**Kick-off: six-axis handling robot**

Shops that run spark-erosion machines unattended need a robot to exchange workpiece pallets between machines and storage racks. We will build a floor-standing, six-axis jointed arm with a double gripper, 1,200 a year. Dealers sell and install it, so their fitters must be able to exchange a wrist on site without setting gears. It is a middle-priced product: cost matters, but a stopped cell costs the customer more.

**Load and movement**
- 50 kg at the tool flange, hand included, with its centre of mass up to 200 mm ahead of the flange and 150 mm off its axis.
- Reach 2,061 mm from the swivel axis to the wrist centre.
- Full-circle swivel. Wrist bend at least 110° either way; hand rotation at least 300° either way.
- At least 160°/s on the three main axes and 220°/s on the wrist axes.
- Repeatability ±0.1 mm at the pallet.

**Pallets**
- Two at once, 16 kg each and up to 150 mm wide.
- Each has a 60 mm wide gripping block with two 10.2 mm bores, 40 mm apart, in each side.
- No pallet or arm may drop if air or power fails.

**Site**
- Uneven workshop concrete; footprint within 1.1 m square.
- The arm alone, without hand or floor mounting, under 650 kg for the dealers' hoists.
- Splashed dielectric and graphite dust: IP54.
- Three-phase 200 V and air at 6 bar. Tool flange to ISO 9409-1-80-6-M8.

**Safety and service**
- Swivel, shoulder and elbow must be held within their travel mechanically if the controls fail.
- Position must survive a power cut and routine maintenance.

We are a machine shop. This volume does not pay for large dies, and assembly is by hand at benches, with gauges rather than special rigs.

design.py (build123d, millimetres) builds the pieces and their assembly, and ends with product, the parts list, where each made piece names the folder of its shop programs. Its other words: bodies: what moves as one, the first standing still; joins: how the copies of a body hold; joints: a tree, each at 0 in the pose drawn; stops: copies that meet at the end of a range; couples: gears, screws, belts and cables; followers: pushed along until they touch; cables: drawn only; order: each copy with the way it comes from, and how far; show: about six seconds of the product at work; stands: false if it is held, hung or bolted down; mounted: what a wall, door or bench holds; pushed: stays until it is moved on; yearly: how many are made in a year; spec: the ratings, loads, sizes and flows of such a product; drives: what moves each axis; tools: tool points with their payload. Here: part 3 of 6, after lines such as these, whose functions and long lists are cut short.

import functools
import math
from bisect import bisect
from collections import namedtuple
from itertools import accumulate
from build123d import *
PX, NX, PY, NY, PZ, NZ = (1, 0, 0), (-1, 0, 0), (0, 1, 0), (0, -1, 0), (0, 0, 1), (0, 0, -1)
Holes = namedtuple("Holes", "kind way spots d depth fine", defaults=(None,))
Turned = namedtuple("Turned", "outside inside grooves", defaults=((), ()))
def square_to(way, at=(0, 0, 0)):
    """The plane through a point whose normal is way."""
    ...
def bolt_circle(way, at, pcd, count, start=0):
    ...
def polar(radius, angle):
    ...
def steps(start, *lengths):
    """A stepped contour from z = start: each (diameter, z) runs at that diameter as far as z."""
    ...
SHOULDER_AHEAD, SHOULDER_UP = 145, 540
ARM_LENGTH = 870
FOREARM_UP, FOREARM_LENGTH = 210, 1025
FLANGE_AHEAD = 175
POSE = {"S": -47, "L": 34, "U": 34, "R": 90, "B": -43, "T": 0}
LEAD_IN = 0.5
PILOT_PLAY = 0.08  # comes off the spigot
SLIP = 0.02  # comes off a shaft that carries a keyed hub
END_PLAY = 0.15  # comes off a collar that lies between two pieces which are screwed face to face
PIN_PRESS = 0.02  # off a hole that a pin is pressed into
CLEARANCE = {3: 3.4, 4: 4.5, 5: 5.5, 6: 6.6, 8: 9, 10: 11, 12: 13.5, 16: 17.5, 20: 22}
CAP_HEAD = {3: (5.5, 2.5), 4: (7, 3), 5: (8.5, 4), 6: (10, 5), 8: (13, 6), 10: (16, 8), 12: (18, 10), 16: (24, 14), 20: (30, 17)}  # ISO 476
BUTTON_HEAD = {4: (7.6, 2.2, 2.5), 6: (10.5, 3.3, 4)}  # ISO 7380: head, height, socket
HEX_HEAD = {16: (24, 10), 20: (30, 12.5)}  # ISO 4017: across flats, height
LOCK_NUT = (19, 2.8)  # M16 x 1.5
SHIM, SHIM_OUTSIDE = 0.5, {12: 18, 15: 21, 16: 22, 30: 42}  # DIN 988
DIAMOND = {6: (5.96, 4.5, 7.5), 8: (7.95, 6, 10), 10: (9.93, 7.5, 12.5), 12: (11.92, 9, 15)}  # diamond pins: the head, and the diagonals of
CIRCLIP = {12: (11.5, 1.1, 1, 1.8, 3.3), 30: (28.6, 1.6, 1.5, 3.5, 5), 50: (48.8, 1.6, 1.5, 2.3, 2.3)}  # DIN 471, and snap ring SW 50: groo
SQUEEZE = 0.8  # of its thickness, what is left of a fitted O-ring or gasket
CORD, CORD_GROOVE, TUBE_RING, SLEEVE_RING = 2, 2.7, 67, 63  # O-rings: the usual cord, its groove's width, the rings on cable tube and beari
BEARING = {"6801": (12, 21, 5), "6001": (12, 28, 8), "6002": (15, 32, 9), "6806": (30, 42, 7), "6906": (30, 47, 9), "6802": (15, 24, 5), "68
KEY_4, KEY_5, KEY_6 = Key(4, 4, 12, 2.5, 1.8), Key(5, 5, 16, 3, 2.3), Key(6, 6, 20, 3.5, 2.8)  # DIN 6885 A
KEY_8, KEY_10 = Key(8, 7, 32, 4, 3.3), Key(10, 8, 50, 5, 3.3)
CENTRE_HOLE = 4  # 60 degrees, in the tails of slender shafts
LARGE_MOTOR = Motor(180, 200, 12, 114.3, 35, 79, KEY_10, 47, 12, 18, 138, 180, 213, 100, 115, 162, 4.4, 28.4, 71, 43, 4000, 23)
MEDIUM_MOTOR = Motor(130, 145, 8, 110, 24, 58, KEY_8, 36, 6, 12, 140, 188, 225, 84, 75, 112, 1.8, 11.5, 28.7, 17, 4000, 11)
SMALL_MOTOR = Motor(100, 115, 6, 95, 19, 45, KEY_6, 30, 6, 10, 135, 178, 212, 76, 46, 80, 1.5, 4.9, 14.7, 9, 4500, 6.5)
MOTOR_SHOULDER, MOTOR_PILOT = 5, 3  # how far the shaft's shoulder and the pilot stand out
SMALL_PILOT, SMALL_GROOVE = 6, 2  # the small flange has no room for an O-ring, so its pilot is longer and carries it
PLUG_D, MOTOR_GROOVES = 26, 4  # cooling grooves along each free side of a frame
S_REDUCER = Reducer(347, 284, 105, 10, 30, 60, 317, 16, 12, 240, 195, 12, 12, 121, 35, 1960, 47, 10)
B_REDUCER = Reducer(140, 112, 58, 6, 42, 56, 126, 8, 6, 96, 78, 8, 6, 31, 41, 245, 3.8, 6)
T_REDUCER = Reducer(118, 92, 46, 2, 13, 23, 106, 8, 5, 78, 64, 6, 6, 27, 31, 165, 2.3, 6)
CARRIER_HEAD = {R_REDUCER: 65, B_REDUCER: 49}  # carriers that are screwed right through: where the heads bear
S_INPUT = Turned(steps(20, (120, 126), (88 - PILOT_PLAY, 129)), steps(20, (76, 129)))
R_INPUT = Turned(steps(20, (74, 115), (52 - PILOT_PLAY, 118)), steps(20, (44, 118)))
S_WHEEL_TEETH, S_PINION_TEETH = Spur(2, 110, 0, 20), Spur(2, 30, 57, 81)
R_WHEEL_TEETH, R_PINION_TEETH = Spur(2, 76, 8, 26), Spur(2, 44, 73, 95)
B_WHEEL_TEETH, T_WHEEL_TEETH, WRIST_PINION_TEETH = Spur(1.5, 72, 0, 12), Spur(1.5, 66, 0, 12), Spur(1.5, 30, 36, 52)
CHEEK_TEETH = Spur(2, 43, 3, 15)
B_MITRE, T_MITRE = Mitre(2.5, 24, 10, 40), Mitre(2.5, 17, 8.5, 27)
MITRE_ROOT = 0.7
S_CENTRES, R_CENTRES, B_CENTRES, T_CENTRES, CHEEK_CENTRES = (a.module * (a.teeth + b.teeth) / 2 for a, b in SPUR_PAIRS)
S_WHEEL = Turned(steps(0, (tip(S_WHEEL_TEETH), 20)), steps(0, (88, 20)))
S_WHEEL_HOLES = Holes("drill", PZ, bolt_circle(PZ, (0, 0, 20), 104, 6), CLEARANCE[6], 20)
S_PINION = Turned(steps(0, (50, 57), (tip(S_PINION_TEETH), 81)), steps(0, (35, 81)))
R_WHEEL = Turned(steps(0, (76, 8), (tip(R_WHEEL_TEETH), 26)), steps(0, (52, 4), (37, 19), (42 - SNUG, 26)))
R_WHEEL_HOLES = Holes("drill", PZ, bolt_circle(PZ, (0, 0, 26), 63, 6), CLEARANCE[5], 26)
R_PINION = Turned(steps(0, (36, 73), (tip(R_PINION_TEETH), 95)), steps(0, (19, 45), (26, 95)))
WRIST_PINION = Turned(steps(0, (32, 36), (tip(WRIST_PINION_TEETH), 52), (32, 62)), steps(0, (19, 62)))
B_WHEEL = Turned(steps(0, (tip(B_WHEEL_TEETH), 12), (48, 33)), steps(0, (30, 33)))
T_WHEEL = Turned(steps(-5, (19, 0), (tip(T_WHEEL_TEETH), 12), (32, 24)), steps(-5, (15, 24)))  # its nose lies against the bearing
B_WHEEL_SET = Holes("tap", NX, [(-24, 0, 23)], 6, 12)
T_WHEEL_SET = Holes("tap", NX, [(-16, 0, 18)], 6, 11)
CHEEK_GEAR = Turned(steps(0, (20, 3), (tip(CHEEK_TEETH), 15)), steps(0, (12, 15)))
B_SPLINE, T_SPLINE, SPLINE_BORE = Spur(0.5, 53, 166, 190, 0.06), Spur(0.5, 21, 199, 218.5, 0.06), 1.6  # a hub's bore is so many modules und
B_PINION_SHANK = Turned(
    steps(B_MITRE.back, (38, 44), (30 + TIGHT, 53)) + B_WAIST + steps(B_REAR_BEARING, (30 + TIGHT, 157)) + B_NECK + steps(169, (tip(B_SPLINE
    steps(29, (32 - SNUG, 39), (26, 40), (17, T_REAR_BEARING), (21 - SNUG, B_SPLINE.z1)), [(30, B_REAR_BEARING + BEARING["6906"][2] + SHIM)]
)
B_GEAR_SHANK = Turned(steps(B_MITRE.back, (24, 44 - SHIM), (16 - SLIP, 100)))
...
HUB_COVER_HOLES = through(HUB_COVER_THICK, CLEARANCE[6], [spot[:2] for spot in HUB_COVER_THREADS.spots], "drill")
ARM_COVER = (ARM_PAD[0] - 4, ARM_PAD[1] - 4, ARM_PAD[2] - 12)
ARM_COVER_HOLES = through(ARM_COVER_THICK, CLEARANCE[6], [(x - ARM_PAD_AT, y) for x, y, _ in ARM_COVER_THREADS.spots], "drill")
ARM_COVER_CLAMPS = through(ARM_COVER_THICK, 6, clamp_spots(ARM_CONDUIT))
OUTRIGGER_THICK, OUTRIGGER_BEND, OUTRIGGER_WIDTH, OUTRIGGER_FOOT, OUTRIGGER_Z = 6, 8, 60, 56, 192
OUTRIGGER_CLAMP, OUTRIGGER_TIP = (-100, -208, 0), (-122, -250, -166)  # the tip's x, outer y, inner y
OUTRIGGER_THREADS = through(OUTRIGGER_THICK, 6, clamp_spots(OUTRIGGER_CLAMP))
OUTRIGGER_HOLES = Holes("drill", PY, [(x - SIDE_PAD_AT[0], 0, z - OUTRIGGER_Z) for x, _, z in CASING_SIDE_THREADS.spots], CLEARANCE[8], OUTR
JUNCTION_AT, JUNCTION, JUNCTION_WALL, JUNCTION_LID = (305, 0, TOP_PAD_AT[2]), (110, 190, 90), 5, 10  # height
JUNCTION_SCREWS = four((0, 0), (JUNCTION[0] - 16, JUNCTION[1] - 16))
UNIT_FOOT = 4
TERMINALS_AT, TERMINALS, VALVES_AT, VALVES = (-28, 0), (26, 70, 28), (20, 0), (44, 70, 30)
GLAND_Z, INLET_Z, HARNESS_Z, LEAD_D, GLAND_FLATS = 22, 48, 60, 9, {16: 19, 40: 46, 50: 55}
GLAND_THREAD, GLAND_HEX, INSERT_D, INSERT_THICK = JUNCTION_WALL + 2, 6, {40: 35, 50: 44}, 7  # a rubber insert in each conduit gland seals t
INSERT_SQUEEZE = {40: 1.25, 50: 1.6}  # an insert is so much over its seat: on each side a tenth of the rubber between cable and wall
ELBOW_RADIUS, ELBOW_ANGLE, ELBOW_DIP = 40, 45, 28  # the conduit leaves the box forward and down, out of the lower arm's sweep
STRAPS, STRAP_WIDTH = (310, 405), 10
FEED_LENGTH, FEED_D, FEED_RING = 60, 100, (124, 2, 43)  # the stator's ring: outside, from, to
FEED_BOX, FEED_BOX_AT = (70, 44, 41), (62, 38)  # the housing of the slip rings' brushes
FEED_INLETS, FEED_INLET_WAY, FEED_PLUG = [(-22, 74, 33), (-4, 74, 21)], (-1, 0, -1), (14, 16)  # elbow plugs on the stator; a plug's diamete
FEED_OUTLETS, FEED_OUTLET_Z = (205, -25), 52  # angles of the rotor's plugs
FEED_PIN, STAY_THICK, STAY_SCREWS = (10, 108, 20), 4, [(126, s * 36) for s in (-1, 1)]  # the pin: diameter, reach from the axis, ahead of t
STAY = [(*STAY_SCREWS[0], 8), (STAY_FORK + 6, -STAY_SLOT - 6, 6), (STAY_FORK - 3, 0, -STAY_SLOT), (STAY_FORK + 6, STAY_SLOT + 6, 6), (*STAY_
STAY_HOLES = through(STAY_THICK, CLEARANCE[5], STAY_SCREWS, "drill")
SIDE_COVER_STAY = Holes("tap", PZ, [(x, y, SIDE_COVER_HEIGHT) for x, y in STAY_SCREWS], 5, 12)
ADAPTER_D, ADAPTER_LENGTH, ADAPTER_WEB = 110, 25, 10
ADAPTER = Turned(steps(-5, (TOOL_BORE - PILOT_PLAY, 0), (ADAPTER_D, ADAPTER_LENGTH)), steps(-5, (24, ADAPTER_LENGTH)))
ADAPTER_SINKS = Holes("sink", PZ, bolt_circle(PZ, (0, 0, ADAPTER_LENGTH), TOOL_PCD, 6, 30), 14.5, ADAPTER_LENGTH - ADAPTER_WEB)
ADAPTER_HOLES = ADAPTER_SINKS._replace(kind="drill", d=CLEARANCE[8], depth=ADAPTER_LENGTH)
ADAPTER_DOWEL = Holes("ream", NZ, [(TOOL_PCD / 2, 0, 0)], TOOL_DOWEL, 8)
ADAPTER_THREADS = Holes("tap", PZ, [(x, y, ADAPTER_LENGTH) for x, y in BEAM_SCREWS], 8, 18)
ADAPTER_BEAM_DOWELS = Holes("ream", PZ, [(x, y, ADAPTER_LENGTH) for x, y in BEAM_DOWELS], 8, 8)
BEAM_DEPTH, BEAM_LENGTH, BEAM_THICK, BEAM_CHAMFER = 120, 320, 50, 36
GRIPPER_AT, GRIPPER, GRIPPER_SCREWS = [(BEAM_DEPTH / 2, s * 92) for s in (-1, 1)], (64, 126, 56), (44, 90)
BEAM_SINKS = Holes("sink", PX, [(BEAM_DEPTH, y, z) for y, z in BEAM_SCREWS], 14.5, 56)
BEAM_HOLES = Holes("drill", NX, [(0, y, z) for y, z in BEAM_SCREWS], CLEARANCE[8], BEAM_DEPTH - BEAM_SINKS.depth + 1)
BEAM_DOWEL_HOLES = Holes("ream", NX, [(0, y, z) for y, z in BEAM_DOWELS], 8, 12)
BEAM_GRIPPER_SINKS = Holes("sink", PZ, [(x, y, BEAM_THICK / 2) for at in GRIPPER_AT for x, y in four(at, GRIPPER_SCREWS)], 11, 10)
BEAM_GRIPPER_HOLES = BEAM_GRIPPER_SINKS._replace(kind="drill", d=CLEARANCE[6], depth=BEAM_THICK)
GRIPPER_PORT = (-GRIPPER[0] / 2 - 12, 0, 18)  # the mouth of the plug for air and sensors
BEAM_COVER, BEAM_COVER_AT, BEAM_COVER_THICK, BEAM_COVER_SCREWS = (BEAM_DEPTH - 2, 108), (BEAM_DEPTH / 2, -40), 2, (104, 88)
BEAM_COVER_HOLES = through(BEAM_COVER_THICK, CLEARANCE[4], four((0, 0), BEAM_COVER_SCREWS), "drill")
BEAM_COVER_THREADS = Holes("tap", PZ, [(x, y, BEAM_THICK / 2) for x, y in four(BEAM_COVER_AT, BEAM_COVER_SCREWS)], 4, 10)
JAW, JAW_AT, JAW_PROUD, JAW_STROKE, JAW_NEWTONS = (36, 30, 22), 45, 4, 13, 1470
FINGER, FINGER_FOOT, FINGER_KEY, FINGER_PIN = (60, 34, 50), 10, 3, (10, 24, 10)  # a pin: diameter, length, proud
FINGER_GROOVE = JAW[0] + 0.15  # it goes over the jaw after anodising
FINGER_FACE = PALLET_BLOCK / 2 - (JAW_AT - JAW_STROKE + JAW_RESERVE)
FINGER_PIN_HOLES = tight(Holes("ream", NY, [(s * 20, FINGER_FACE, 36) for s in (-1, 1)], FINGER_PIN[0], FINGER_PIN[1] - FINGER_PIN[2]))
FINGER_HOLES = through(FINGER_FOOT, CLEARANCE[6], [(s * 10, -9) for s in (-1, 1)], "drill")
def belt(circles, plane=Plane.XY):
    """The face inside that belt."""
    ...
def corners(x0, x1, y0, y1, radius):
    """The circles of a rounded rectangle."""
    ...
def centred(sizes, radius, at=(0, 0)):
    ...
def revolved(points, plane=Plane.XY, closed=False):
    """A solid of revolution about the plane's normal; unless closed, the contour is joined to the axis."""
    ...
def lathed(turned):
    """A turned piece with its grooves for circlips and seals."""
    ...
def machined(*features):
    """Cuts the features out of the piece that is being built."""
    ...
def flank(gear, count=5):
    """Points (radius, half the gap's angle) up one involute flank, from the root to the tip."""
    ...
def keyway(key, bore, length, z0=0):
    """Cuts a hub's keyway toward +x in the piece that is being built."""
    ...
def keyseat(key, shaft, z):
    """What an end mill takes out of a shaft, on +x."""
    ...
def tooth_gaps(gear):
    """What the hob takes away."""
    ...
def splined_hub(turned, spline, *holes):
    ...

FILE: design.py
def spur_gear(blank, gear, key=None, *holes):
    with BuildPart() as piece:
        add(lathed(blank))
        add(tooth_gaps(gear), mode=Mode.SUBTRACT)
        if key:
            (bore, first), (_, last) = blank.inside[0], blank.inside[-1]
            keyway(key, bore, last - first, first)
        machined(*holes)
    return piece.part


def make_swivel_wheel():
    return spur_gear(S_WHEEL, S_WHEEL_TEETH, None, S_WHEEL_HOLES)


def make_swivel_pinion():
    return spur_gear(S_PINION, S_PINION_TEETH, KEY_10)


def make_roll_wheel():
    return spur_gear(R_WHEEL, R_WHEEL_TEETH, None, R_WHEEL_HOLES)


def make_roll_pinion():
    return spur_gear(R_PINION, R_PINION_TEETH, KEY_6)


def make_wrist_pinion():
    return spur_gear(WRIST_PINION, WRIST_PINION_TEETH, KEY_6)


def make_bend_wheel():
    return spur_gear(B_WHEEL, B_WHEEL_TEETH, KEY_6, B_WHEEL_SET)


def make_twist_wheel():
    return spur_gear(T_WHEEL, T_WHEEL_TEETH, KEY_5, T_WHEEL_SET)


def make_cheek_gear():
    return spur_gear(CHEEK_GEAR, CHEEK_TEETH, KEY_4)


def cone_distance(gear):
    return gear.module * gear.teeth / math.sqrt(2)


def mitre_blank(gear, shank):
    """The turned blank of a mitre gear on its shank: toe, face cone and back cone."""
    heel, rise = gear.module * gear.teeth / 2, gear.module / math.sqrt(2)
    toe = 1 - gear.face / cone_distance(gear)
    front = shank.inside[0][1] if shank.inside else round(toe * (heel + 1.25 * rise) + 1)
    head = [(2 * toe * (heel + rise), toe * (heel - rise)), (2 * (heel + rise), heel - rise), (2 * (2 * heel - gear.back), gear.back)]
    hollow = [(head[0][0] - 0.6, head[0][1]), (2 * (2 * toe * heel - front) - 0.6, front)]
    return Turned(head + list(shank.outside), hollow + (list(shank.inside) or [(0, front)]), shank.grooves)


def mitre_gap(gear):
    """Half of one tooth gap on the back cone, as (across, above the pitch line), from the edge of the root's flat to past the tip."""
    virtual = gear.teeth * math.sqrt(2)
    side = [(r * math.sin(a), r * math.cos(a) - gear.module * virtual / 2) for r, a in flank(gear._replace(teeth=virtual))[-5:]]
    (x0, y0), floor, (x1, y1) = side[0], -1.25 * gear.module, side[-1]
    return [(x0 - MITRE_ROOT, floor), (x0, min(floor + MITRE_ROOT, y0 - 0.05)), *side, (x1 + 0.7, y1 + 1)]


def mitre_gear(gear, shank):
    """A straight mitre gear on its shank, with a tooth on +x; the flanks run to the apex."""
    half, reach = mitre_gap(gear), cone_distance(gear)
    with BuildPart() as gap:
        for share in (1 - (gear.face + 1.5) / reach, 1 + 1.5 / reach):
            line = Vector(1, 0, 1).normalized()
            with BuildSketch(Plane(line * reach * share, PY, -line)):
                with BuildLine():
                    for s in (1, -1):
                        points = [(s * x * share, y * share) for x, y in half]
                        RadiusArc(points[0], points[1], -s * MITRE_ROOT * share)
                        Line(points[1], points[2])
                        ThreePointArc(points[2], points[4], points[6])
                        Line(points[6], points[7])
                    for x, y in (half[0], half[-1]):
                        Line((x * share, y * share), (-x * share, y * share))
                make_face()
        loft(ruled=True)
    with BuildPart() as piece:
        add(lathed(mitre_blank(gear, shank)))
        with PolarLocations(0, gear.teeth, 180 / gear.teeth):
            add(gap.part, mode=Mode.SUBTRACT)
    return piece.part


def centre_hole(shank):
    end = shank.outside[-1][1]
    return revolved([(0, end - CENTRE_HOLE / 2 / math.tan(math.radians(30))), (CENTRE_HOLE, end)])


def make_bend_pinion():
    with BuildPart() as pinion:
        add(mitre_gear(B_MITRE, B_PINION_SHANK))
        add(tooth_gaps(B_SPLINE), mode=Mode.SUBTRACT)
    return pinion.part


def make_bend_gear():
    with BuildPart() as gear:
        add(mitre_gear(B_MITRE, B_GEAR_SHANK))
        add(keyseat(KEY_5, 16, B_GEAR_KEY), mode=Mode.SUBTRACT)
        machined(B_GEAR_THREAD)
    return gear.part


def make_twist_pinion():
    with BuildPart() as pinion:
        add(mitre_gear(T_MITRE, T_PINION_SHANK))
        add([centre_hole(T_PINION_SHANK), tooth_gaps(T_SPLINE)], mode=Mode.SUBTRACT)
    return pinion.part


def make_cross_shaft():
    with BuildPart() as shaft:
        add(mitre_gear(T_MITRE, CROSS_SHANK))
        add([centre_hole(CROSS_SHANK), keyseat(KEY_4, 12, CROSS_KEY)], mode=Mode.SUBTRACT)
    return shaft.part


def make_twist_gear():
    with BuildPart() as gear:
        add(mitre_gear(T_MITRE, T_GEAR_SHANK))
        add(keyseat(KEY_4, 12, T_GEAR_KEY), mode=Mode.SUBTRACT)
        machined(T_GEAR_THREAD)
    return gear.part


def make_bend_tube():
    with BuildPart() as tube:
        add(revolved(B_TUBE_BLANK.outside + B_TUBE_BLANK.inside[::-1], closed=True))
        machined(*B_TUBE_SEATS)
        add(keyseat(KEY_6, B_TUBE_D, B_TUBE_KEY), mode=Mode.SUBTRACT)
    return tube.part


def make_twist_shaft():
    with BuildPart() as shaft:
        add(lathed(T_SHAFT_BLANK))
        add(keyseat(KEY_5, T_SHAFT_D, T_SHAFT_KEY), mode=Mode.SUBTRACT)
        machined(T_SHAFT_PIN_HOLE)
    return shaft.part


def turned_piece(turned, *holes):
    with BuildPart() as piece:
        add(lathed(turned))
        machined(*holes)
    return piece.part


def make_coupling():
    return splined_hub(COUPLING, B_SPLINE, COUPLING_SETS)


def make_twist_coupling():
    return splined_hub(T_COUPLING, T_SPLINE, T_COUPLING_PIN_HOLE)


def make_bearing_sleeve():
    return turned_piece(SLEEVE, SLEEVE_HOLES)


def make_cross_sleeve():
    return turned_piece(CROSS_SLEEVE, CROSS_SLEEVE_HOLES)


def make_cable_tube():
    return turned_piece(CABLE_TUBE)


def make_shoulder_stop():
    return turned_piece(L_STOP)


def make_elbow_stop():
    return turned_piece(U_STOP)


def make_stop_pivot():
    return turned_piece(PIVOT)


def make_grease_cover():
    return turned_piece(TOP_COVER, TOP_COVER_SINKS, TOP_COVER_HOLES, TOP_COVER_PLUG)


def make_tool_flange():
    return turned_piece(TOOL_FLANGE, TOOL_THREADS, TOOL_DOWEL_HOLE, TOOL_SINKS, TOOL_HOLES, *TOOL_T_DOWELS, TOOL_MARK)


def make_tool_adapter():
    return turned_piece(ADAPTER, ADAPTER_SINKS, ADAPTER_HOLES, ADAPTER_DOWEL, ADAPTER_THREADS, ADAPTER_BEAM_DOWELS)


# ================================================================ milled pieces
def round_cheek_gears(radius):
    return [(0, 0, radius), (CHEEK_CENTRES, 0, radius)]


SIDE_COVER_POCKET, SIDE_COVER_GROOVE = round_cheek_gears(SIDE_COVER_ROOM_R), round_cheek_gears(SIDE_GROOVE_R)
BEAM_OUTLINE = [(3, -BEAM_LENGTH / 2 + 3, 3), *((x, s * y, 3) for s, order in ((-1, 1), (1, -1)) for x, y in ((BEAM_DEPTH - BEAM_CHAMFER, BEAM_LENGTH / 2 - 3), (BEAM_DEPTH - 3, BEAM_LENGTH / 2 - BEAM_CHAMFER))[::order]), (3, BEAM_LENGTH / 2 - 3, 3)]


def make_side_cover():
    with BuildPart() as cover:
        extrude(belt(LOW_CHEEK), SIDE_COVER_HEIGHT)
        fillet(cover.faces().sort_by(Axis.Z)[-1].edges(), SIDE_COVER_EDGE)
        extrude(belt(SIDE_COVER_POCKET), SIDE_COVER_ROOM, mode=Mode.SUBTRACT)
        with BuildSketch():
            add(belt(round_cheek_gears(SIDE_GROOVE_R + SIDE_GROOVE_WIDTH / 2)))
            add(belt(round_cheek_gears(SIDE_GROOVE_R - SIDE_GROOVE_WIDTH / 2)), mode=Mode.SUBTRACT)
        extrude(amount=SQUEEZE * CORD, mode=Mode.SUBTRACT)
        machined(SIDE_COVER_SINKS, SIDE_COVER_HOLES, SIDE_COVER_GREASE, SIDE_COVER_STAY)
    return cover.part


def make_stop_lever():
    with BuildPart() as lever:
        extrude(belt(LEVER), LEVER_THICK)
        machined(LEVER_HOLE, LEVER_RELIEF)
    return lever.part


def make_gripper_beam():
    with BuildPart() as beam:
        extrude(belt(BEAM_OUTLINE), BEAM_THICK / 2, both=True)
        machined(BEAM_SINKS, BEAM_HOLES, BEAM_DOWEL_HOLES, BEAM_GRIPPER_SINKS, BEAM_GRIPPER_HOLES, BEAM_COVER_THREADS)
    return beam.part


def make_finger():
    width, depth, height = FINGER
    with BuildPart() as finger:
        with BuildSketch(Plane.XY.offset(-FINGER_KEY)):
            Rectangle(width, depth)
        extrude(amount=FINGER_KEY + height)
        Box(FINGER_GROOVE, depth, FINGER_KEY, align=(Align.CENTER, Align.CENTER, Align.MAX), mode=Mode.SUBTRACT)
        with Locations((0, FINGER_FACE, FINGER_FOOT)):
            Box(width, depth, height, align=(Align.CENTER, Align.MAX, Align.MIN), mode=Mode.SUBTRACT)
        machined(FINGER_PIN_HOLES, FINGER_HOLES)
    return finger.part


# ================================================================ plate, sheet and rubber
PLATE_FAR, PLATE_NEAR = PLATE_WIDTH / 2 - 4, PLATE_WIDTH / 2 - PLATE_CUT - 4
PLATE_OUTLINE = [(s * x, s * y, 4) for s in (1, -1) for x, y in ((PLATE_FAR, PLATE_NEAR), (PLATE_NEAR, PLATE_FAR), (-PLATE_NEAR, PLATE_FAR), (-PLATE_FAR, PLATE_NEAR))]
PANEL_OUTLINE = corners(-PANEL_WIDTH / 2, PANEL_WIDTH / 2, -PANEL_HEIGHT / 2, PANEL_HEIGHT / 2, 8)
PANEL_WINDOWS = [*(centred(socket.cut, 2, socket.at) for socket in SOCKETS), centred(HATCH_WINDOW, 3, HATCH_AT)]
HATCH_OUTLINE, BEAM_COVER_OUTLINE = centred(HATCH_SIZE, 5), centred(BEAM_COVER, 4)
GASKET_WINDOW = corners(-WINDOW_WIDTH / 2, WINDOW_WIDTH / 2, -WINDOW_HEIGHT / 2, WINDOW_HEIGHT / 2, WINDOW_CORNER)
ARM_COVER_OUTLINE = corners(-ARM_COVER[0] / 2, ARM_COVER[0] / 2, -ARM_COVER[1] / 2, ARM_COVER[1] / 2, ARM_COVER[2])


def outrigger_outline(end):
    """The outrigger laid flat, as far as y = end."""
    half, (x, outer, inner) = OUTRIGGER_WIDTH / 2, OUTRIGGER_TIP
    return [(half - 4, end - 4, 4), (4 - half, end - 4, 4), (-half - 16, inner + 16, -16), (x + 8, inner - 8, 8), (x + 8, outer + 8, 8), (half - 40, outer + 40, 40)]


def sheet(outline, thick, holes, windows=()):
    with BuildPart() as piece:
        extrude(belt(outline), thick)
        for window in windows:
            extrude(belt(window), thick, mode=Mode.SUBTRACT)
        machined(*holes)
    return piece.part


def make_floor_plate():
    return sheet(PLATE_OUTLINE, PLATE_THICK, PLATE_HOLES)


def make_connector_plate():
    return sheet(PANEL_OUTLINE, PANEL_THICK, [PANEL_HOLES, PANEL_PORTS, *PANEL_THREADS], PANEL_WINDOWS)


def make_plate_gasket():
    return sheet(PANEL_OUTLINE, GASKET_THICK, [GASKET_HOLES], [GASKET_WINDOW])


def make_battery_hatch():
    return sheet(HATCH_OUTLINE, PANEL_THICK, [HATCH_HOLES, *HATCH_THREADS])


def make_hatch_gasket():
    return sheet(HATCH_OUTLINE, HATCH_GASKET_THICK, [HATCH_GASKET_HOLES], [centred(HATCH_WINDOW, 3)])


def cable_holes(names, shift=0, spread=1):
    """(x, y, diameter) of the sealing hole for each cable of these."""
    return [(spread * (polar(*place)[0] + shift), spread * polar(*place)[1], d - CABLE_GRIP) for name in names for d, *place in BUNDLE[name]]


def pierced(contour, holes, depth):
    """A round rubber piece with holes for cables."""
    with BuildPart() as piece:
        add(revolved(contour))
        machined(*(through(depth, d, [(x, y)], "drill") for x, y, d in holes))
    return piece.part


def make_tube_boot():
    return pierced(BOOT_SKIRT + BOOT_LIP, cable_holes(("S", "L", "user"), 0, BOOT_SPREAD) + cable_holes("URBT", UPPER_SHIFT, BOOT_SPREAD), BOOT_THICK)


def make_torque_stay():
    return sheet(STAY, STAY_THICK, [STAY_HOLES])


def make_beam_cover():
    return sheet(BEAM_COVER_OUTLINE, BEAM_COVER_THICK, [BEAM_COVER_HOLES])


def make_turret_bracket():
    return sheet(BRACKET, BRACKET_THICK, [BRACKET_HOLES, BRACKET_THREADS])


def make_arm_cover():
    return sheet(ARM_COVER_OUTLINE, ARM_COVER_THICK, [ARM_COVER_HOLES, ARM_COVER_CLAMPS])


def make_hub_cover():
    with BuildPart() as cover:
        Cylinder(HUB_COVER_D / 2, HUB_COVER_THICK, align=(Align.CENTER, Align.CENTER, Align.MIN))
        machined(HUB_COVER_HOLES)
    return cover.part

def flat_ring(sizes, holes):
    bore, outside, thick = sizes
    with BuildPart() as piece:
        with BuildSketch():
            Circle(outside / 2)
            Circle(bore / 2, mode=Mode.SUBTRACT)
            with Locations([spot[:2] for spot in holes.spots]):
                Circle(holes.d / 2, mode=Mode.SUBTRACT)
        extrude(amount=thick)
    return piece.part


def make_sleeve_shim():
    return flat_ring(SLEEVE_SHIM, SLEEVE_HOLES)


def make_cross_shim():
    return flat_ring(CROSS_SHIM, CROSS_SLEEVE_HOLES)


def make_bearing_retainer():
    return flat_ring(RETAINER, RETAINER_HOLES)


def make_outrigger():
    t, outer, half = OUTRIGGER_THICK, OUTRIGGER_BEND + OUTRIGGER_THICK, OUTRIGGER_WIDTH / 2
    with BuildPart() as outrigger:
        extrude(belt(outrigger_outline(0)), t)
        with Locations((0, -outer, 0)):
            Box(2 * half, outer, t, align=(Align.CENTER, Align.MIN, Align.MIN), mode=Mode.SUBTRACT)
        with BuildSketch(Plane.YZ):
            with Locations((-outer, outer)):
                Circle(outer)
                Circle(OUTRIGGER_BEND, mode=Mode.SUBTRACT)
                Rectangle(outer, outer, align=(Align.MIN, Align.MAX), mode=Mode.INTERSECT)
            with Locations((0, outer)):
                Rectangle(t, OUTRIGGER_FOOT - outer, align=(Align.MAX, Align.MIN))
        extrude(amount=half, both=True)
        fillet(outrigger.edges().filter_by(Axis.Y).group_by(Axis.Z)[-1], 4)
        machined(OUTRIGGER_THREADS, OUTRIGGER_HOLES)
    return outrigger.part


def make_battery_board():
    with BuildPart() as board:
        with BuildSketch():
            Rectangle(*BOARD_SIZE)
            with Locations(four((0, 0), BOARD_HOLES)):
                Circle(1.6, mode=Mode.SUBTRACT)
        extrude(amount=BOARD_THICK)
    return board.part


# ================================================================ bought: standard parts
def hexagon(across, z0, z1, mode=Mode.ADD):
    """Adds a hexagon to the piece that is being built, or sinks one into it."""
    extrude(Face(Wire.make_polygon([(*polar(across / math.sqrt(3), 60 * k), z0) for k in range(6)])), z1 - z0, dir=PZ, mode=mode)


@functools.cache
def screw(standard, d, length):
    shank = [(0.9 * d, -length), (d, 0.05 * d - length), (d, 0)]
    with BuildPart() as piece:
        if standard == "ISO4762":
            head, socket = CAP_HEAD[d]
            add(revolved([*shank, (head, 0), (head, 0.9 * d), (head - 0.2 * d, d)]))
            hexagon(socket, 0.45 * d, d, Mode.SUBTRACT)
        elif standard == "ISO7380":
            head, height, socket = BUTTON_HEAD[d]
            add(revolved([*shank, (head, 0), (head, 0.15 * height), (0.45 * head, height, 0.6 * head)]))
            hexagon(socket, 0.4 * height, height, Mode.SUBTRACT)
        elif standard == "ISO4017":
            add(revolved(shank))
            hexagon(HEX_HEAD[d][0], 0, HEX_HEAD[d][1])
        else:
            add(revolved(shank))
            hexagon(d / 2, -d / 2, 0, Mode.SUBTRACT)
    return piece.part


@functools.cache
def ring(bore, outside, height):
    return revolved([(bore, 0), (outside, 0), (outside, height), (bore, height)], closed=True)


@functools.cache
def nut(d, across, height):
    with BuildPart() as piece:
        hexagon(across, 0, height)
        add(revolved([(across, 0), (1.16 * across, 0.1 * height), (1.16 * across, 0.9 * height), (across, height)]), mode=Mode.INTERSECT)
        machined(Holes("drill", PZ, [(0, 0, height)], d, height))
    return piece.part


@functools.cache
def dowel(d, length):
    return revolved([(0.8 * d, 0), (d, 0.1 * d), (d, length - 0.1 * d), (0.8 * d, length)])


@functools.cache
def diamond_pin(d, length):
    """Round where it is pressed in; its free half bears on two lands only, toward +y and -y."""
    head, narrow, wide = DIAMOND[d]
    with BuildPart() as pin:
        add(dowel(head, length))
        with BuildSketch():
            Polygon((narrow / 2, 0), (0, wide / 2), (-narrow / 2, 0), (0, -wide / 2), align=None)
        extrude(amount=length, mode=Mode.INTERSECT)
        add(dowel(d + PIN_PRESS, length / 2))
    return pin.part


@functools.cache
def parallel_key(key):
    with BuildPart() as piece:
        with BuildSketch():
            SlotOverall(key.length, key.width)
        extrude(amount=key.height)
    return piece.part


@functools.cache
def circlip(d):
    groove, _, thick, back, lug = CIRCLIP[d]
    with BuildPart() as clip:
        with BuildSketch():
            Circle(groove / 2 + lug)
            Rectangle(d * 0.8, d, align=(Align.CENTER, Align.MAX), mode=Mode.INTERSECT)
            with Locations((0, 0.2 * back)):
                Circle(groove / 2 + 0.8 * back)
            Circle(groove / 2, mode=Mode.SUBTRACT)
            Rectangle(d * 0.2, d, align=(Align.CENTER, Align.MAX), mode=Mode.SUBTRACT)
        extrude(amount=thick)
    return clip.part


@functools.cache
def bearing_ring(name, outer):
    """The outer ring is drawn in one with balls, cage and seals."""
    d, od, width = BEARING[name]
    split, lip = d + 0.32 * (od - d), od - 0.26 * (od - d)
    if not outer:
        return revolved([(d, 0.3), (d + 0.6, 0), (split, 0), (split, width), (d + 0.6, width), (d, width - 0.3)], closed=True)
    return revolved([(split + 0.1, 0.4), (lip, 0.4), (lip, 0), (od - 0.6, 0), (od, 0.3), (od, width - 0.3), (od - 0.6, width), (lip, width), (lip, width - 0.4), (split + 0.1, width - 0.4)], closed=True)


def lip_seal(d, od, width):
    return revolved([(d + 2, 0), (od, 0), (od, width), (od - 3, width), (od - 3, 1.5), (d + 5, 1.5), (d + 5, width - 1), (d, width - 2), (d, width - 3), (d + 2, 1.5)], closed=True)


@functools.cache
def grease_nipple():
    with BuildPart() as nipple:
        add(revolved([(8, -5.5), (8, 0), (5, 3), (5, 6), (6.5, 7.5), (4, 10)]))
        hexagon(9, 0, 3)
    return nipple.part


@functools.cache
def screw_plug():
    with BuildPart() as plug:
        add(revolved(steps(-6.5, (8, 0), (11.5, 1.5), (12, 4.5))))
        hexagon(4, 0.5, 4.5, Mode.SUBTRACT)
    return plug.part


# ================================================================ bought: servo motors (z = 0 on the flange, shaft toward +z, plugs toward +y)
def motor_outline(motor, size):
    """A square with flutes at its corners, through which a key reaches the flange's screws."""
    with BuildSketch() as outline:
        Rectangle(size, size)
        with PolarLocations(motor.pcd / 2 + motor.screw, 4, 45):
            Circle(2.1 * motor.screw, mode=Mode.SUBTRACT)
        fillet(outline.vertices(), 1.5)
    return outline.sketch


def motor_plugs(motor):
    """The mouths of the power plug and of the encoder plug."""
    return (0, motor.size / 2 + 26, 24 - motor.stator), (0, motor.encoder / 2 + 16, 16 - motor.length)


def stator_sizes(motor):
    return motor.bore, motor.stack, 14 - motor.stator, -motor.flange - 10


@functools.cache
def motor_frame(motor):
    _, stack, rear, front = stator_sizes(motor)
    pilot, small = motor.pilot - PILOT_PLAY, motor is SMALL_MOTOR
    height = SMALL_PILOT if small else MOTOR_PILOT
    with BuildPart() as frame:
        with BuildSketch():
            RectangleRounded(motor.size, motor.size, motor.size / 10)
        extrude(amount=-motor.flange)
        add(revolved([(pilot, 0), (pilot, height - LEAD_IN), (motor.pilot - 1, height)]))
        extrude(Pos(0, 0, -motor.flange) * motor_outline(motor, motor.size - 4), motor.stator - motor.flange, dir=NZ)
        with BuildSketch(Plane.XY.offset(-motor.flange - 6)):
            with PolarLocations(motor.size / 2 - 2, 3, 180, 270), GridLocations(0, motor.size / 7, 1, MOTOR_GROOVES):
                Rectangle(6, motor.size / 20)
        extrude(amount=motor.flange + 12 - motor.stator, mode=Mode.SUBTRACT)
        x, y, z = motor_plugs(motor)[0]
        with Locations((x, motor.size / 2, z)):
            Box(PLUG_D + 12, 12, PLUG_D + 12)
        add(revolved(steps(-22, (PLUG_D, -8), (PLUG_D - 6, 0)), square_to(PY, (x, y, z))))
        add(revolved(steps(-motor.stator, (motor.shaft + 0.1, rear), (stack, front), (motor.shaft + 6.1, MOTOR_PILOT), (60, SMALL_PILOT + 1))), mode=Mode.SUBTRACT)
        if small:
            add(Pos(0, 0, SMALL_GROOVE) * ring(motor.pilot - 2 * SQUEEZE * CORD, motor.pilot, CORD_GROOVE), mode=Mode.SUBTRACT)
        else:
            add(Pos(0, 0, -1.5) * ring(motor.pilot + 3, motor.pilot + 3 + 2 * CORD_GROOVE, 1.5), mode=Mode.SUBTRACT)
        machined(Holes("drill", PZ, bolt_circle(PZ, (0, 0, 0), motor.pcd, 4, 45), CLEARANCE[motor.screw], motor.flange))
    return frame.part


@functools.cache
def motor_stator(motor):
    bore, stack, rear, front = stator_sizes(motor)
    return revolved([(bore + 8, rear), (stack, rear), (stack, front), (bore + 8, front), (bore, front - 12), (bore, rear + 12)], closed=True)


@functools.cache
def motor_rotor(motor):
    bore, _, rear, front = stator_sizes(motor)
    with BuildPart() as rotor:
        add(revolved(steps(12 - motor.length, (10, -motor.brake + 4), (motor.shaft, rear + 0.1), (bore - 1.5, front - 0.1), (motor.shaft + 6, MOTOR_SHOULDER), (motor.shaft - SLIP, motor.shaft_length))))
        add(keyseat(motor.key, motor.shaft, motor.key_at), mode=Mode.SUBTRACT)
        machined(shaft_thread(motor))
    return rotor.part


def shaft_thread(motor):
    return Holes("tap", PZ, [(0, 0, motor.shaft_length)], motor.end_screw, 2 * motor.end_screw + 4)


@functools.cache
def motor_brake(motor):
    with BuildPart() as brake:
        extrude(Pos(0, 0, -motor.stator) * motor_outline(motor, motor.size - 10), motor.brake - motor.stator, dir=NZ)
        chamfer(brake.faces().sort_by(Axis.Z)[0].edges(), 1)
        for at in bolt_circle(NZ, (0, 0, -motor.brake), (motor.encoder + motor.pcd) / 2 - motor.screw, 4, 45):  # the heads of the tie screws
            add(revolved(steps(0, (motor.screw + 1, 4)) + [(motor.screw / 2, 4), (motor.screw / 2, 1)], square_to(NZ, at)))
        machined(Holes("drill", PZ, [(0, 0, -motor.stator)], motor.shaft + 0.1, motor.brake - motor.stator))
    return brake.part


@functools.cache
def motor_encoder(motor):
    with BuildPart() as encoder:
        add(revolved([(motor.encoder - 18, -motor.length), (motor.encoder - 2, 8 - motor.length, 8), (motor.encoder, -motor.brake)]))
        add(revolved(steps(-20, (18, -6), (13, 0)), square_to(PY, motor_plugs(motor)[1])))
        machined(Holes("sink", PZ, [(0, 0, -motor.brake)], 10.1, motor.length - motor.brake - 10))
        machined(Holes("sink", NZ, bolt_circle(NZ, (0, 0, -motor.length), motor.encoder - 30, 3, 90), 7, 2))  # the cap's sunk screws
    return encoder.part


@functools.cache
def o_ring(bore, cord):
    with BuildPart() as piece:
        Torus((bore + cord) / 2, cord / 2)
    return piece.part


def side_cover_ring():
    """An O-ring, as it lies in the side cover's groove."""
    with BuildPart() as piece:
        with BuildSketch(Plane((-SIDE_GROOVE_R, 0, 0), PX, PY)):
            Circle(CORD / 2)
        sweep(path=belt(SIDE_COVER_GROOVE).outer_wire())
    return piece.part


# ================================================================ bought: cycloidal reducers (z = 0 on the carrier's face, input side toward +z)
def race(reducer):
    """Outside diameter and width of the two main bearings, and where they begin."""
    width = round(reducer.length / 7)
    return reducer.carrier + round((reducer.body - reducer.carrier) * 0.5), width, (reducer.back + 2, reducer.length - 2 - width)


def seal_groove(reducer):
    return reducer.f0 - 8 if reducer is B_REDUCER else reducer.f1 + 6


def case_holes(reducer, start):
    return Holes("drill", NZ, bolt_circle(NZ, (0, 0, reducer.f0), reducer.case_pcd, reducer.case_count, start), CLEARANCE[reducer.case_screw], reducer.f1 - reducer.f0)


def carrier_holes(reducer, start):
    head = CARRIER_HEAD.get(reducer)
    places = bolt_circle(NZ, (0, 0, 0), reducer.carrier_pcd, reducer.carrier_count, start)
    return Holes("drill", NZ, places, CLEARANCE[reducer.carrier_screw], head) if head else Holes("tap", NZ, places, reducer.carrier_screw, 2 * reducer.carrier_screw + 2)


def head_room(reducer, start):
    holes = carrier_holes(reducer, start)
    return Holes("sink", PZ, [(x, y, reducer.length) for x, y, _ in holes.spots], CAP_HEAD[reducer.carrier_screw][0] + 1, reducer.length - holes.depth)


def reducer_case(reducer, dowel_seats, start=0):
    """The pin ring with its flange and its end wall, which has holes for a key where the carrier is screwed right through."""
    body_d, (race_d, _, (first, _)), groove = reducer.body - PILOT_PLAY, race(reducer), seal_groove(reducer)
    with BuildPart() as case:
        add(lathed(Turned(
            steps(reducer.back, (body_d, reducer.f0), (reducer.flange, reducer.f1), (body_d, reducer.length)),
            steps(reducer.back, (reducer.carrier + 0.4, first), (race_d, reducer.length - 2), (reducer.hollow, reducer.length)),
        )))
        add(Pos(0, 0, groove - CORD_GROOVE / 2) * ring(reducer.body - 2 * SQUEEZE * CORD, reducer.body, CORD_GROOVE), mode=Mode.SUBTRACT)
        machined(case_holes(reducer, start), dowel_seats)
        if reducer in CARRIER_HEAD:
            machined(head_room(reducer, 22.5)._replace(d=CAP_HEAD[reducer.carrier_screw][0] + 5, depth=3))
    return case.part


def reducer_carrier(reducer, dowel_seats, start=0):
    d, (race_d, width, (first, second)) = reducer.carrier - PILOT_PLAY, race(reducer)
    end = reducer.length - 2.2
    outside = steps(0, (d, first + width + 0.05), (race_d - 1, second - 0.05), (d, end))
    inside = steps(0, (reducer.hollow, end))
    if reducer is S_REDUCER:
        inside = steps(0, (70.2, 18), (reducer.hollow, end))
    elif reducer is B_REDUCER:
        outside, inside = steps(-3, (66 - PILOT_PLAY, 0)) + outside, steps(-3, (reducer.hollow, end))
    elif reducer is T_REDUCER:
        inside = steps(0, (T_PILOT, 4), (reducer.hollow, end))
    with BuildPart() as carrier:
        add(lathed(Turned(outside, inside)))
        machined(carrier_holes(reducer, start), dowel_seats)
        if reducer in CARRIER_HEAD:
            machined(head_room(reducer, start))
    return carrier.part


def main_bearing(reducer):
    race_d, width, _ = race(reducer)
    return ring(reducer.carrier, race_d, width)


def wheel_threads(turned, holes, size):
    """Where a centre wheel is screwed to a hollow input."""
    return Holes("tap", PZ, [(x, y, turned.outside[1][1]) for x, y, _ in holes.spots], size, 14)


def reducer_input(turned, key=None, threads=None):
    (bore, z0), (_, z1) = turned.inside[-2:]
    with BuildPart() as shaft:
        add(lathed(turned))
        keyway(key, bore, z1 - z0, z0) if key else machined(threads)
    return shaft.part


S_INPUT_THREADS, R_INPUT_THREADS = wheel_threads(S_INPUT, S_WHEEL_HOLES, 6), wheel_threads(R_INPUT, R_WHEEL_HOLES, 5)


# ================================================================ bought: cable parts, electrics, grippers
def block(sizes, corner, *holes):
    with BuildPart() as piece:
        with BuildSketch():
            RectangleRounded(*sizes[:2], corner)
        extrude(amount=sizes[2])
        machined(*holes)
    return piece.part


CLAMP_HOLES = through(CLAMP_HEIGHT, CLEARANCE[6], clamp_spots((0, 0, 0)), "drill")
CLAMP_SINKS = CLAMP_HOLES._replace(kind="sink", d=11, depth=CLAMP_HEIGHT - CLAMP_GRIP)
CLAMP_THREADS = CLAMP_HOLES._replace(kind="tap", d=6, depth=CLAMP_THREAD)


@functools.cache
def cable_clamp(bore, hanging=False):
    """One that hangs is screwed from its foot, into threads in its cap."""
    with BuildPart() as clamp:
        Box(CLAMP_LENGTH, CLAMP_WIDTH, CLAMP_HEIGHT, align=(Align.CENTER, Align.CENTER, Align.MIN))
        fillet(clamp.edges().filter_by(Axis.X).group_by(Axis.Z)[-1], 4)
        machined(Holes("drill", PX, [(CLAMP_LENGTH / 2, 0, CLAMP_HEIGHT / 2)], bore + 0.5, CLAMP_LENGTH))
        if hanging:
            machined(through(CLAMP_HEIGHT - CLAMP_THREAD, CLEARANCE[6], clamp_spots((0, 0, 0)), "drill"), CLAMP_THREADS)
        else:
            machined(CLAMP_HOLES, CLAMP_SINKS)
    return clamp.part


def protector():
    """Its halves snap shut round the conduit, with their rib in a corrugation."""
    outside, half = PROTECTOR[0], PROTECTOR[1] / 2
    bore = steps(-half, (CONDUIT_D, -1.5), (CONDUIT_D - CONDUIT_WALL, 1.5), (CONDUIT_D, half))
    return revolved([(outside - 4, -half), (outside - 4, half, 17), *bore[::-1]], closed=True)


def gland_socket(thread, bore):
    return revolved([(thread, 0), (thread + 2, GLAND_HEX), (thread + 2, 16), (bore + 3, 22, 8), (bore + 0.2, 22), (bore + 0.2, 2)])


def gland_foot(thread):
    """Adds the thread and the hexagon, with the seat of an insert if that size has one."""
    add(revolved(steps(-GLAND_THREAD, (thread, 0))))
    hexagon(GLAND_FLATS[thread], 0, GLAND_HEX)
    if thread in INSERT_D:
        machined(Holes("sink", NZ, [(0, 0, -GLAND_THREAD)], INSERT_D[thread], INSERT_THICK))


def gland(thread, bore, shoulder=0):
    """A conduit ends on a shoulder; a lead goes right through."""
    with BuildPart() as piece:
        gland_foot(thread)
        add(gland_socket(thread, bore))
        machined(Holes("drill", PZ, [(0, 0, 22)], bore + 0.2, 20), Holes("drill", PZ, [(0, 0, 2)], bore + 0.2 - 2 * shoulder, 12))
    return piece.part


ELBOW_END = Pos(0, ELBOW_RADIUS, GLAND_HEX) * Rot(-ELBOW_ANGLE, 0, 0) * Pos(0, -ELBOW_RADIUS)


def elbow_gland(thread, bore, shoulder):
    """It bends toward +y."""
    way = bore + 0.2 - 2 * shoulder
    with BuildPart() as piece:
        gland_foot(thread)
        machined(Holes("drill", PZ, [(0, 0, GLAND_HEX)], way, GLAND_HEX + GLAND_THREAD))
        with BuildSketch(Plane.XY.offset(GLAND_HEX)):
            Circle(thread / 2)
            Circle(way / 2, mode=Mode.SUBTRACT)
        revolve(axis=Axis((0, ELBOW_RADIUS, GLAND_HEX), NX), revolution_arc=ELBOW_ANGLE)
        add(ELBOW_END * (gland_socket(thread, bore) - revolved(steps(-1, (way, 3)))))
    return piece.part


def gland_insert(thread, holes):
    return pierced(steps(0, (INSERT_D[thread] + INSERT_SQUEEZE[thread], INSERT_THICK)), holes, INSERT_THICK)


CONDUIT_HOLES = cable_holes("URBT", CONDUIT_SHIFT) + [(*polar(*place), d - CABLE_GRIP) for (d, *_), place in zip(BUNDLE["user"], CONDUIT_USER)]


def breather():
    with BuildPart() as piece:
        add(revolved([(16, -GLAND_THREAD), (16, 5), (13, 11)]))
        hexagon(GLAND_FLATS[16], 0, 5)
    return piece.part


def module_places(socket):
    """One place for each motor, along the socket."""
    return [(k - 2.5) * socket.cut[0] / 7.5 for k in range(6)]


def heavy_socket(socket):
    width, height = socket.cut
    with BuildPart() as piece:
        add(block((*socket.flange, SOCKET_FOOT), 3, through(SOCKET_FOOT, CLEARANCE[4], four((0, 0), socket.screws), "drill")))
        add(block((width + 7, height + 6, 28), 4))
        add(Pos(0, 0, 12) * block((width - 16, SOCKET_OVER_LEVERS, 12), 5))  # the locking levers, shut
        add(Pos(0, 0, -SOCKET_BACK) * block((width - 2, height - 2, SOCKET_BACK), 2))
        add(Pos(0, 0, 18) * block((width, height, 10), 2), mode=Mode.SUBTRACT)
        machined(Holes("sink", PZ, [(x, y, 18) for x in module_places(socket) for y in (-9, 0, 9)], 3, 6))
    return piece.part


def panel_port(height, bore, depth):
    """The bore is open for depth, from the outside."""
    with BuildPart() as port:
        add(revolved(steps(-PORT_BACK, (PORT_THREAD, 0), (15, height))))
        hexagon(LOCK_NUT[0], 0, 4)
        machined(Holes("sink", PZ, [(0, 0, height)], bore, depth))
    return port.part


def earth_lug():
    length, thick, barrel = EARTH_LUG
    with BuildPart() as lug:
        extrude(belt([(0, 0, 6), (0, 12, 3)]), thick)
        add(revolved(steps(10, (barrel, length - 6)), square_to(PY, (0, 0, LUG_AXIS))))
        machined(through(thick, 6.4, [(0, 0)], "drill"))
    return lug.part


def standoff():
    with BuildPart() as piece:
        add(revolved([(3, -PANEL_THICK), (3, 0)]))
        hexagon(5.5, 0, STANDOFF)
        machined(Holes("sink", PZ, [(0, 0, STANDOFF)], 3, 6))
    return piece.part


def battery_clip():
    """A channel with open ends, whose walls grip the pack."""
    _, width, height = BATTERY_SIZE
    with BuildPart() as clip:
        add(block((CLIP_LENGTH, width + 2 * CLIP_WALL, CLIP_FOOT + height - 4), 1))
        add(block((12, BATTERY_SCREWS + 8, CLIP_FOOT), 3, through(CLIP_FOOT, CLEARANCE[3], CLIP_SCREWS, "drill")))
        add(Pos(0, 0, CLIP_FOOT) * block(BATTERY_SIZE, 4), mode=Mode.SUBTRACT)
    return clip.part


def feet(sizes, at=(0, 0)):
    return [(at[0], at[1] + s * (sizes[1] / 2 + 6)) for s in (-1, 1)]


JUNCTION_FLOOR_HOLES = through(JUNCTION_WALL, CLEARANCE[6], [(x - JUNCTION_AT[0], y) for x, y, _ in CASING_BOX_THREADS.spots], "drill")
JUNCTION_LID_THREADS = Holes("tap", PZ, [(x, y, JUNCTION[2]) for x, y in JUNCTION_SCREWS], 4, 12)
JUNCTION_FLOOR_THREADS = through(JUNCTION_WALL, 4, feet(TERMINALS, TERMINALS_AT) + feet(VALVES, VALVES_AT))
JUNCTION_INLET = Holes("sink", NY, [(14, -JUNCTION[1] / 2, INLET_Z)], 50, JUNCTION_WALL, 1.5)
JUNCTION_TAIL = Holes("sink", PY, [(-20, JUNCTION[1] / 2, HARNESS_Z)], 40, JUNCTION_WALL, 1.5)  # the motors' cables pass through uncut
JUNCTION_OUTLETS = Holes("sink", PY, [(x, JUNCTION[1] / 2, GLAND_Z) for x in (-20, 12)], 16, JUNCTION_WALL, 1.5)
JUNCTION_VENT = Holes("sink", NX, [(-JUNCTION[0] / 2, 56, GLAND_Z)], 16, JUNCTION_WALL, 1.5)  # the valves exhaust through it


def junction_box():
    width, length, height = JUNCTION
    with BuildPart() as box:
        add(block(JUNCTION, 8))
        with BuildSketch(Plane.XY.offset(JUNCTION_WALL)):
            Rectangle(width - 2 * JUNCTION_WALL, length - 2 * JUNCTION_WALL)
            with Locations(JUNCTION_SCREWS):
                Circle(7, mode=Mode.SUBTRACT)
        extrude(amount=height, mode=Mode.SUBTRACT)
        machined(JUNCTION_FLOOR_HOLES, JUNCTION_LID_THREADS, JUNCTION_FLOOR_THREADS, JUNCTION_INLET, JUNCTION_TAIL, JUNCTION_OUTLETS, JUNCTION_VENT)
    return box.part


def junction_lid():
    with BuildPart() as lid:
        add(block((*JUNCTION[:2], JUNCTION_LID), 8))
        fillet(lid.faces().sort_by(Axis.Z)[-1].edges(), 3)
        add(block((JUNCTION[0] - 30, JUNCTION[1] - 30, JUNCTION_LID - 3), 8), mode=Mode.SUBTRACT)
        machined(through(JUNCTION_LID, CLEARANCE[4], JUNCTION_SCREWS, "drill"), through(JUNCTION_LID, 8, JUNCTION_SCREWS, "sink")._replace(depth=4))
    return lid.part


def footed_unit(sizes, slots):
    """A row of terminals or of valves on a foot with two holes."""
    with BuildPart() as unit:
        add(block(sizes, 2))
        add(block((14, sizes[1] + 22, UNIT_FOOT), 3, through(UNIT_FOOT, CLEARANCE[4], feet(sizes), "drill")))
        with Locations([(0, sizes[1] * (k / slots - 0.5), sizes[2]) for k in range(1, slots)]):
            Box(sizes[0], 1, 12, mode=Mode.SUBTRACT)
    return unit.part


LEAD_SEATS = [polar(48 + LEAD_D / 2, angle) for angle in (-4, 6)]


def cable_strap():
    inside = [(0, 0, 48), *((x, y, LEAD_D / 2 + 0.3) for x, y in LEAD_SEATS)]
    with BuildPart() as strap:
        extrude(belt([(x, y, r + 1.2) for x, y, r in inside]), STRAP_WIDTH)
        extrude(belt(inside), STRAP_WIDTH, mode=Mode.SUBTRACT)
    return strap.part


FEED_HOLES = Holes("drill", PZ, bolt_circle(PZ, (0, 0, FEED_LENGTH), TOOL_PCD, 6, 30), CLEARANCE[8], FEED_LENGTH)
FEED_DOWEL = Holes("ream", PZ, [(TOOL_PCD / 2, 0, FEED_LENGTH)], TOOL_DOWEL, 10)
FEED_ROTOR = Turned(  # the stator runs between its two collars
    steps(-5, (TOOL_BORE - PILOT_PLAY, 0), (ADAPTER_D, FEED_RING[1] - END_PLAY), (FEED_D, FEED_RING[2] + END_PLAY), (ADAPTER_D, FEED_LENGTH)),
    steps(-5, (24, FEED_LENGTH - 6), (TOOL_BORE, FEED_LENGTH)),
)
# The plugs' mouths, with z pointing out of them.
ROTOR_PLUGS = [Plane((*polar(ADAPTER_D / 2 + 4, angle), FEED_OUTLET_Z), PZ, polar(1, angle)) for angle in FEED_OUTLETS]
STATOR_PLUGS = [Plane(at, PY, FEED_INLET_WAY).offset(FEED_PLUG[1]) for at in FEED_INLETS]


def feed_rotor():
    with BuildPart() as rotor:
        add(lathed(FEED_ROTOR))
        add([revolved(steps(-10, (FEED_PLUG[0], 0)), mouth) for mouth in ROTOR_PLUGS])
        machined(FEED_HOLES, FEED_DOWEL, ADAPTER_DOWEL)
    return rotor.part


def feed_stator():
    (outside, rear, front), (pin, reach, ahead), (plug, length) = FEED_RING, FEED_PIN, FEED_PLUG
    with BuildPart() as stator:
        add(lathed(Turned(steps(rear, (outside, front)))))
        add(Pos(*FEED_BOX_AT, rear) * block(FEED_BOX, 5))
        add(revolved(steps(0, (2 * pin, outside / 2 + 12), (pin, reach)), square_to(NY, (0, 0, ahead))))
        for (x, y, z), mouth in zip(FEED_INLETS, STATOR_PLUGS):
            add(revolved(steps(0, (plug + 3, y + plug / 2 + 2)), square_to(PY, (x, 0, z))))
            add(revolved(steps(-length, (plug, 0)), mouth))
        machined(Holes("drill", PZ, [(0, 0, front)], FEED_D + 0.1, front))
    return stator.part


GRIPPER_THREADS = Holes("tap", NZ, [(x, y, 0) for x, y in four((0, 0), GRIPPER_SCREWS)], 6, 13)
JAW_THREADS = Holes("tap", PZ, [(x, y, 0) for x, y, _ in FINGER_HOLES.spots], 6, 12)


def jaw_slide(length, play):
    """The T section of a jaw, under z = 0."""
    width, _, height = JAW
    with BuildPart() as tee:
        Box(width + play, length, height + play / 2, align=(Align.CENTER, Align.CENTER, Align.MAX))
        with Locations((0, 0, 3 - height)):
            Box(width + 8 + play, length, 6 + play)
    return tee.part


def gripper_body():
    with BuildPart() as gripper:
        add(block(GRIPPER, 4, GRIPPER_THREADS))
        add(revolved(steps(0, (LEAD_D + 3, 6), (LEAD_D + 7, 13)), square_to(PX, GRIPPER_PORT)))
        with Locations([(0, s * (JAW_AT - JAW_STROKE / 2), GRIPPER[2] + JAW_PROUD) for s in (-1, 1)]):
            add(jaw_slide(JAW[1] + JAW_STROKE, PILOT_PLAY / 2), mode=Mode.SUBTRACT)
    return gripper.part


@functools.cache
def gripper_jaw():
    with BuildPart() as jaw:
        add(jaw_slide(JAW[1], -PILOT_PLAY / 2))
        machined(JAW_THREADS)
    return jaw.part


# ================================================================ where everything stands
def on(frame, way, at=(0, 0, 0)):
    return frame * square_to(way, at).location


def aimed(frame, at, way, side):
    """A place whose z is way and whose y is side."""
    return frame * Plane(at, Vector(side).cross(Vector(way)), way).location


def point(frame, at=(0, 0, 0)):
    return [round(v, 4) for v in (frame * Pos(*at)).position]


def heading(frame, way=PZ):
    return [round(v, 6) for v in ((frame * Pos(*way)).position - frame.position).normalized()]


def up(z):
    return Pos(0, 0, z)


def over(z):
    """Turned end for end, with x kept."""
    return Pos(0, 0, z) * Rot(180, 0, 0)


def meshed(driver, driver_teeth, follower, teeth):
    """The follower, turned until its teeth mesh with the driver's, and its ratio to the driver."""
    a, b = Plane(driver), Plane(follower)
    between = b.origin - a.origin
    toward_b, toward_a = (b.z_dir, a.z_dir) if between.length < 1 else (between, -between)
    sense = math.copysign(1, a.z_dir.cross(toward_b).dot(b.z_dir.cross(toward_a)))
    contact_a, contact_b = (math.degrees(math.atan2(to.dot(p.y_dir), to.dot(p.x_dir))) for p, to in ((a, toward_b), (b, toward_a)))
    turn = (contact_b - (180 + sense * contact_a * driver_teeth.teeth) / teeth.teeth) % (360 / teeth.teeth)
    return follower * Rot(0, 0, turn), sense * driver_teeth.teeth / teeth.teeth


def mouths(frame, holes, lift=0):
    return [on(frame, holes.way, spot) * up(lift) for spot in holes.spots]


def floors(frame, sinks):
    return mouths(frame, sinks, -sinks.depth)


def far_ends(frame, holes):
    return [place * over(0) for place in floors(frame, holes)]


def pointed_at(place, other):
    """Turned about its z, until its x points at the other place."""
    x, y, _ = (place.inverse() * other).position
    return place * Rot(0, 0, math.degrees(math.atan2(y, x)))


def keyed(frame, key, shaft, z):
    return frame * Plane((shaft / 2 - key.shaft_depth, 0, z), PZ, PX).location


def on_shoulder(frame, shank):
    return frame * up(shank.outside[1][1])


def under_circlip(frame, shank):
    return frame * up(shank.grooves[0][1] - SHIM)

def clamped(frame, thick, clamp):
    return frame * Pos(*clamp[:2], thick) * Rot(0, 0, clamp[2])


def clamp_screws(*places):
    return [floor for place in places for floor in floors(place, CLAMP_SINKS)]


def flange_screws(frame, motor):
    return mouths(frame, Holes("drill", NZ, bolt_circle(NZ, (0, 0, -motor.flange), motor.pcd, 4, 45), 0, 0))


def set_screws(frame, holes, shaft):
    return [on(frame, NX, (-shaft / 2 - 8, 0, z)) for _, _, z in holes.spots]


FLOOR = Location()
BASE = up(PLATE_THICK) * Rot(0, 0, 90)
TURRET = BASE * Rot(0, 0, POSE["S"])
SHOULDER = TURRET * Pos(SHOULDER_AHEAD, 0, SHOULDER_UP) * Rot(0, POSE["L"], 0)
ARM = SHOULDER * Plane((0, 0, 0), PZ, NY).location
CASING = SHOULDER * up(ARM_LENGTH) * Rot(0, -POSE["U"], 0)
FOREARM = CASING * up(FOREARM_UP) * Rot(POSE["R"] - 90, 0, 0)
WRIST = FOREARM * Pos(FOREARM_LENGTH, 0, 0)
YOKE = WRIST * Rot(0, 0, POSE["B"])
TOOL = YOKE * Pos(FLANGE_AHEAD, 0, 0) * Rot(POSE["T"], 0, 0)

S_CASE, S_CARRIER = TURRET * up(S_CARRIER_Z), BASE * up(S_CARRIER_Z)
L_CASE, L_CARRIER = on(TURRET, PY, (SHOULDER_AHEAD, -L_CARRIER_Z, SHOULDER_UP)), on(ARM, NZ, (0, 0, L_CARRIER_Z))
U_CASE, U_CARRIER = on(CASING, PY, (0, -U_CARRIER_Z, 0)), on(ARM, NZ, (ARM_LENGTH, 0, U_CARRIER_Z))
R_CASE, R_CARRIER = on(CASING, NX, (R_CARRIER_X, 0, FOREARM_UP)), on(FOREARM, NX, (R_CARRIER_X, 0, 0))
B_CASE, B_CARRIER = YOKE * up(DRUM_TOP), WRIST * up(DRUM_TOP)
T_CASE, T_CARRIER = on(YOKE, NX, (T_CARRIER_X, 0, 0)), on(TOOL, NX, (T_CARRIER_X - FLANGE_AHEAD, 0, 0))

S_MOTOR, L_MOTOR = aimed(TURRET, S_MOTOR_AT, NZ, NX), aimed(TURRET, L_MOTOR_AT, NY, NZ)
U_MOTOR, R_MOTOR = aimed(CASING, (0, U_MOTOR_FACE, 0), NY, NX), aimed(CASING, WRIST_MOTORS["R"], PX, PY)
B_MOTOR, T_MOTOR = aimed(CASING, WRIST_MOTORS["B"], PX, PY), aimed(CASING, WRIST_MOTORS["T"], PX, NZ)
S_ROTOR, S_MESH = meshed(S_CASE, S_WHEEL_TEETH, S_MOTOR, S_PINION_TEETH)
R_ROTOR, R_MESH = meshed(R_CASE, R_WHEEL_TEETH, R_MOTOR, R_PINION_TEETH)
L_GEAR, U_GEAR = L_MOTOR * over(L_CARRIER_Z + L_MOTOR_FACE), U_MOTOR * over(U_CARRIER_Z + U_MOTOR_FACE)
B_SHAFT, B_MITRE_MESH = meshed(WRIST, B_MITRE, on(WRIST, NX), B_MITRE)
B_ROTOR, B_MESH = meshed(B_SHAFT, B_WHEEL_TEETH, B_MOTOR, WRIST_PINION_TEETH)
T_GEAR = on(YOKE, PX, (CHEEK_CENTRES, 0, 0))
SLEEVE_PLACE, CROSS_SLEEVES = on(WRIST, NX), [on(YOKE, NZ, (x, 0, 0)) for x in (0, CHEEK_CENTRES)]
FRONT_CROSS, FRONT_MESH = meshed(T_GEAR, T_MITRE, CROSS_SLEEVES[1], T_MITRE)
REAR_CROSS, CHEEK_MESH = meshed(FRONT_CROSS, CHEEK_TEETH, CROSS_SLEEVES[0], CHEEK_TEETH)
T_SHAFT, REAR_MESH = meshed(REAR_CROSS, T_MITRE, on(WRIST, NX), T_MITRE)
T_ROTOR, T_MESH = meshed(T_SHAFT, T_WHEEL_TEETH, T_MOTOR, WRIST_PINION_TEETH)
B_TUBE, T_BAR = B_SHAFT * over(FOREARM_LENGTH - B_TUBE_REAR), T_SHAFT * over(FOREARM_LENGTH - T_SHAFT_REAR)
S_WHEEL_PLACE, R_WHEEL_PLACE = S_CASE * up(S_INPUT.outside[1][1]), R_CASE * up(R_INPUT.outside[1][1])
PINION_END = MOTOR_SHOULDER + WRIST_PINION.outside[-1][1]
MOTORS = {  # motor, its place, its rotor's place, the link that carries it
    "S": (LARGE_MOTOR, S_MOTOR, S_ROTOR, "turret"), "L": (LARGE_MOTOR, L_MOTOR, L_MOTOR, "turret"), "U": (MEDIUM_MOTOR, U_MOTOR, U_MOTOR, "elbow"),
    "R": (SMALL_MOTOR, R_MOTOR, R_ROTOR, "elbow"), "B": (SMALL_MOTOR, B_MOTOR, B_ROTOR, "elbow"), "T": (SMALL_MOTOR, T_MOTOR, T_ROTOR, "elbow"),
}
MOTOR_SIZES = {"Large": "SL", "Medium": "U", "Small": "RBT"}
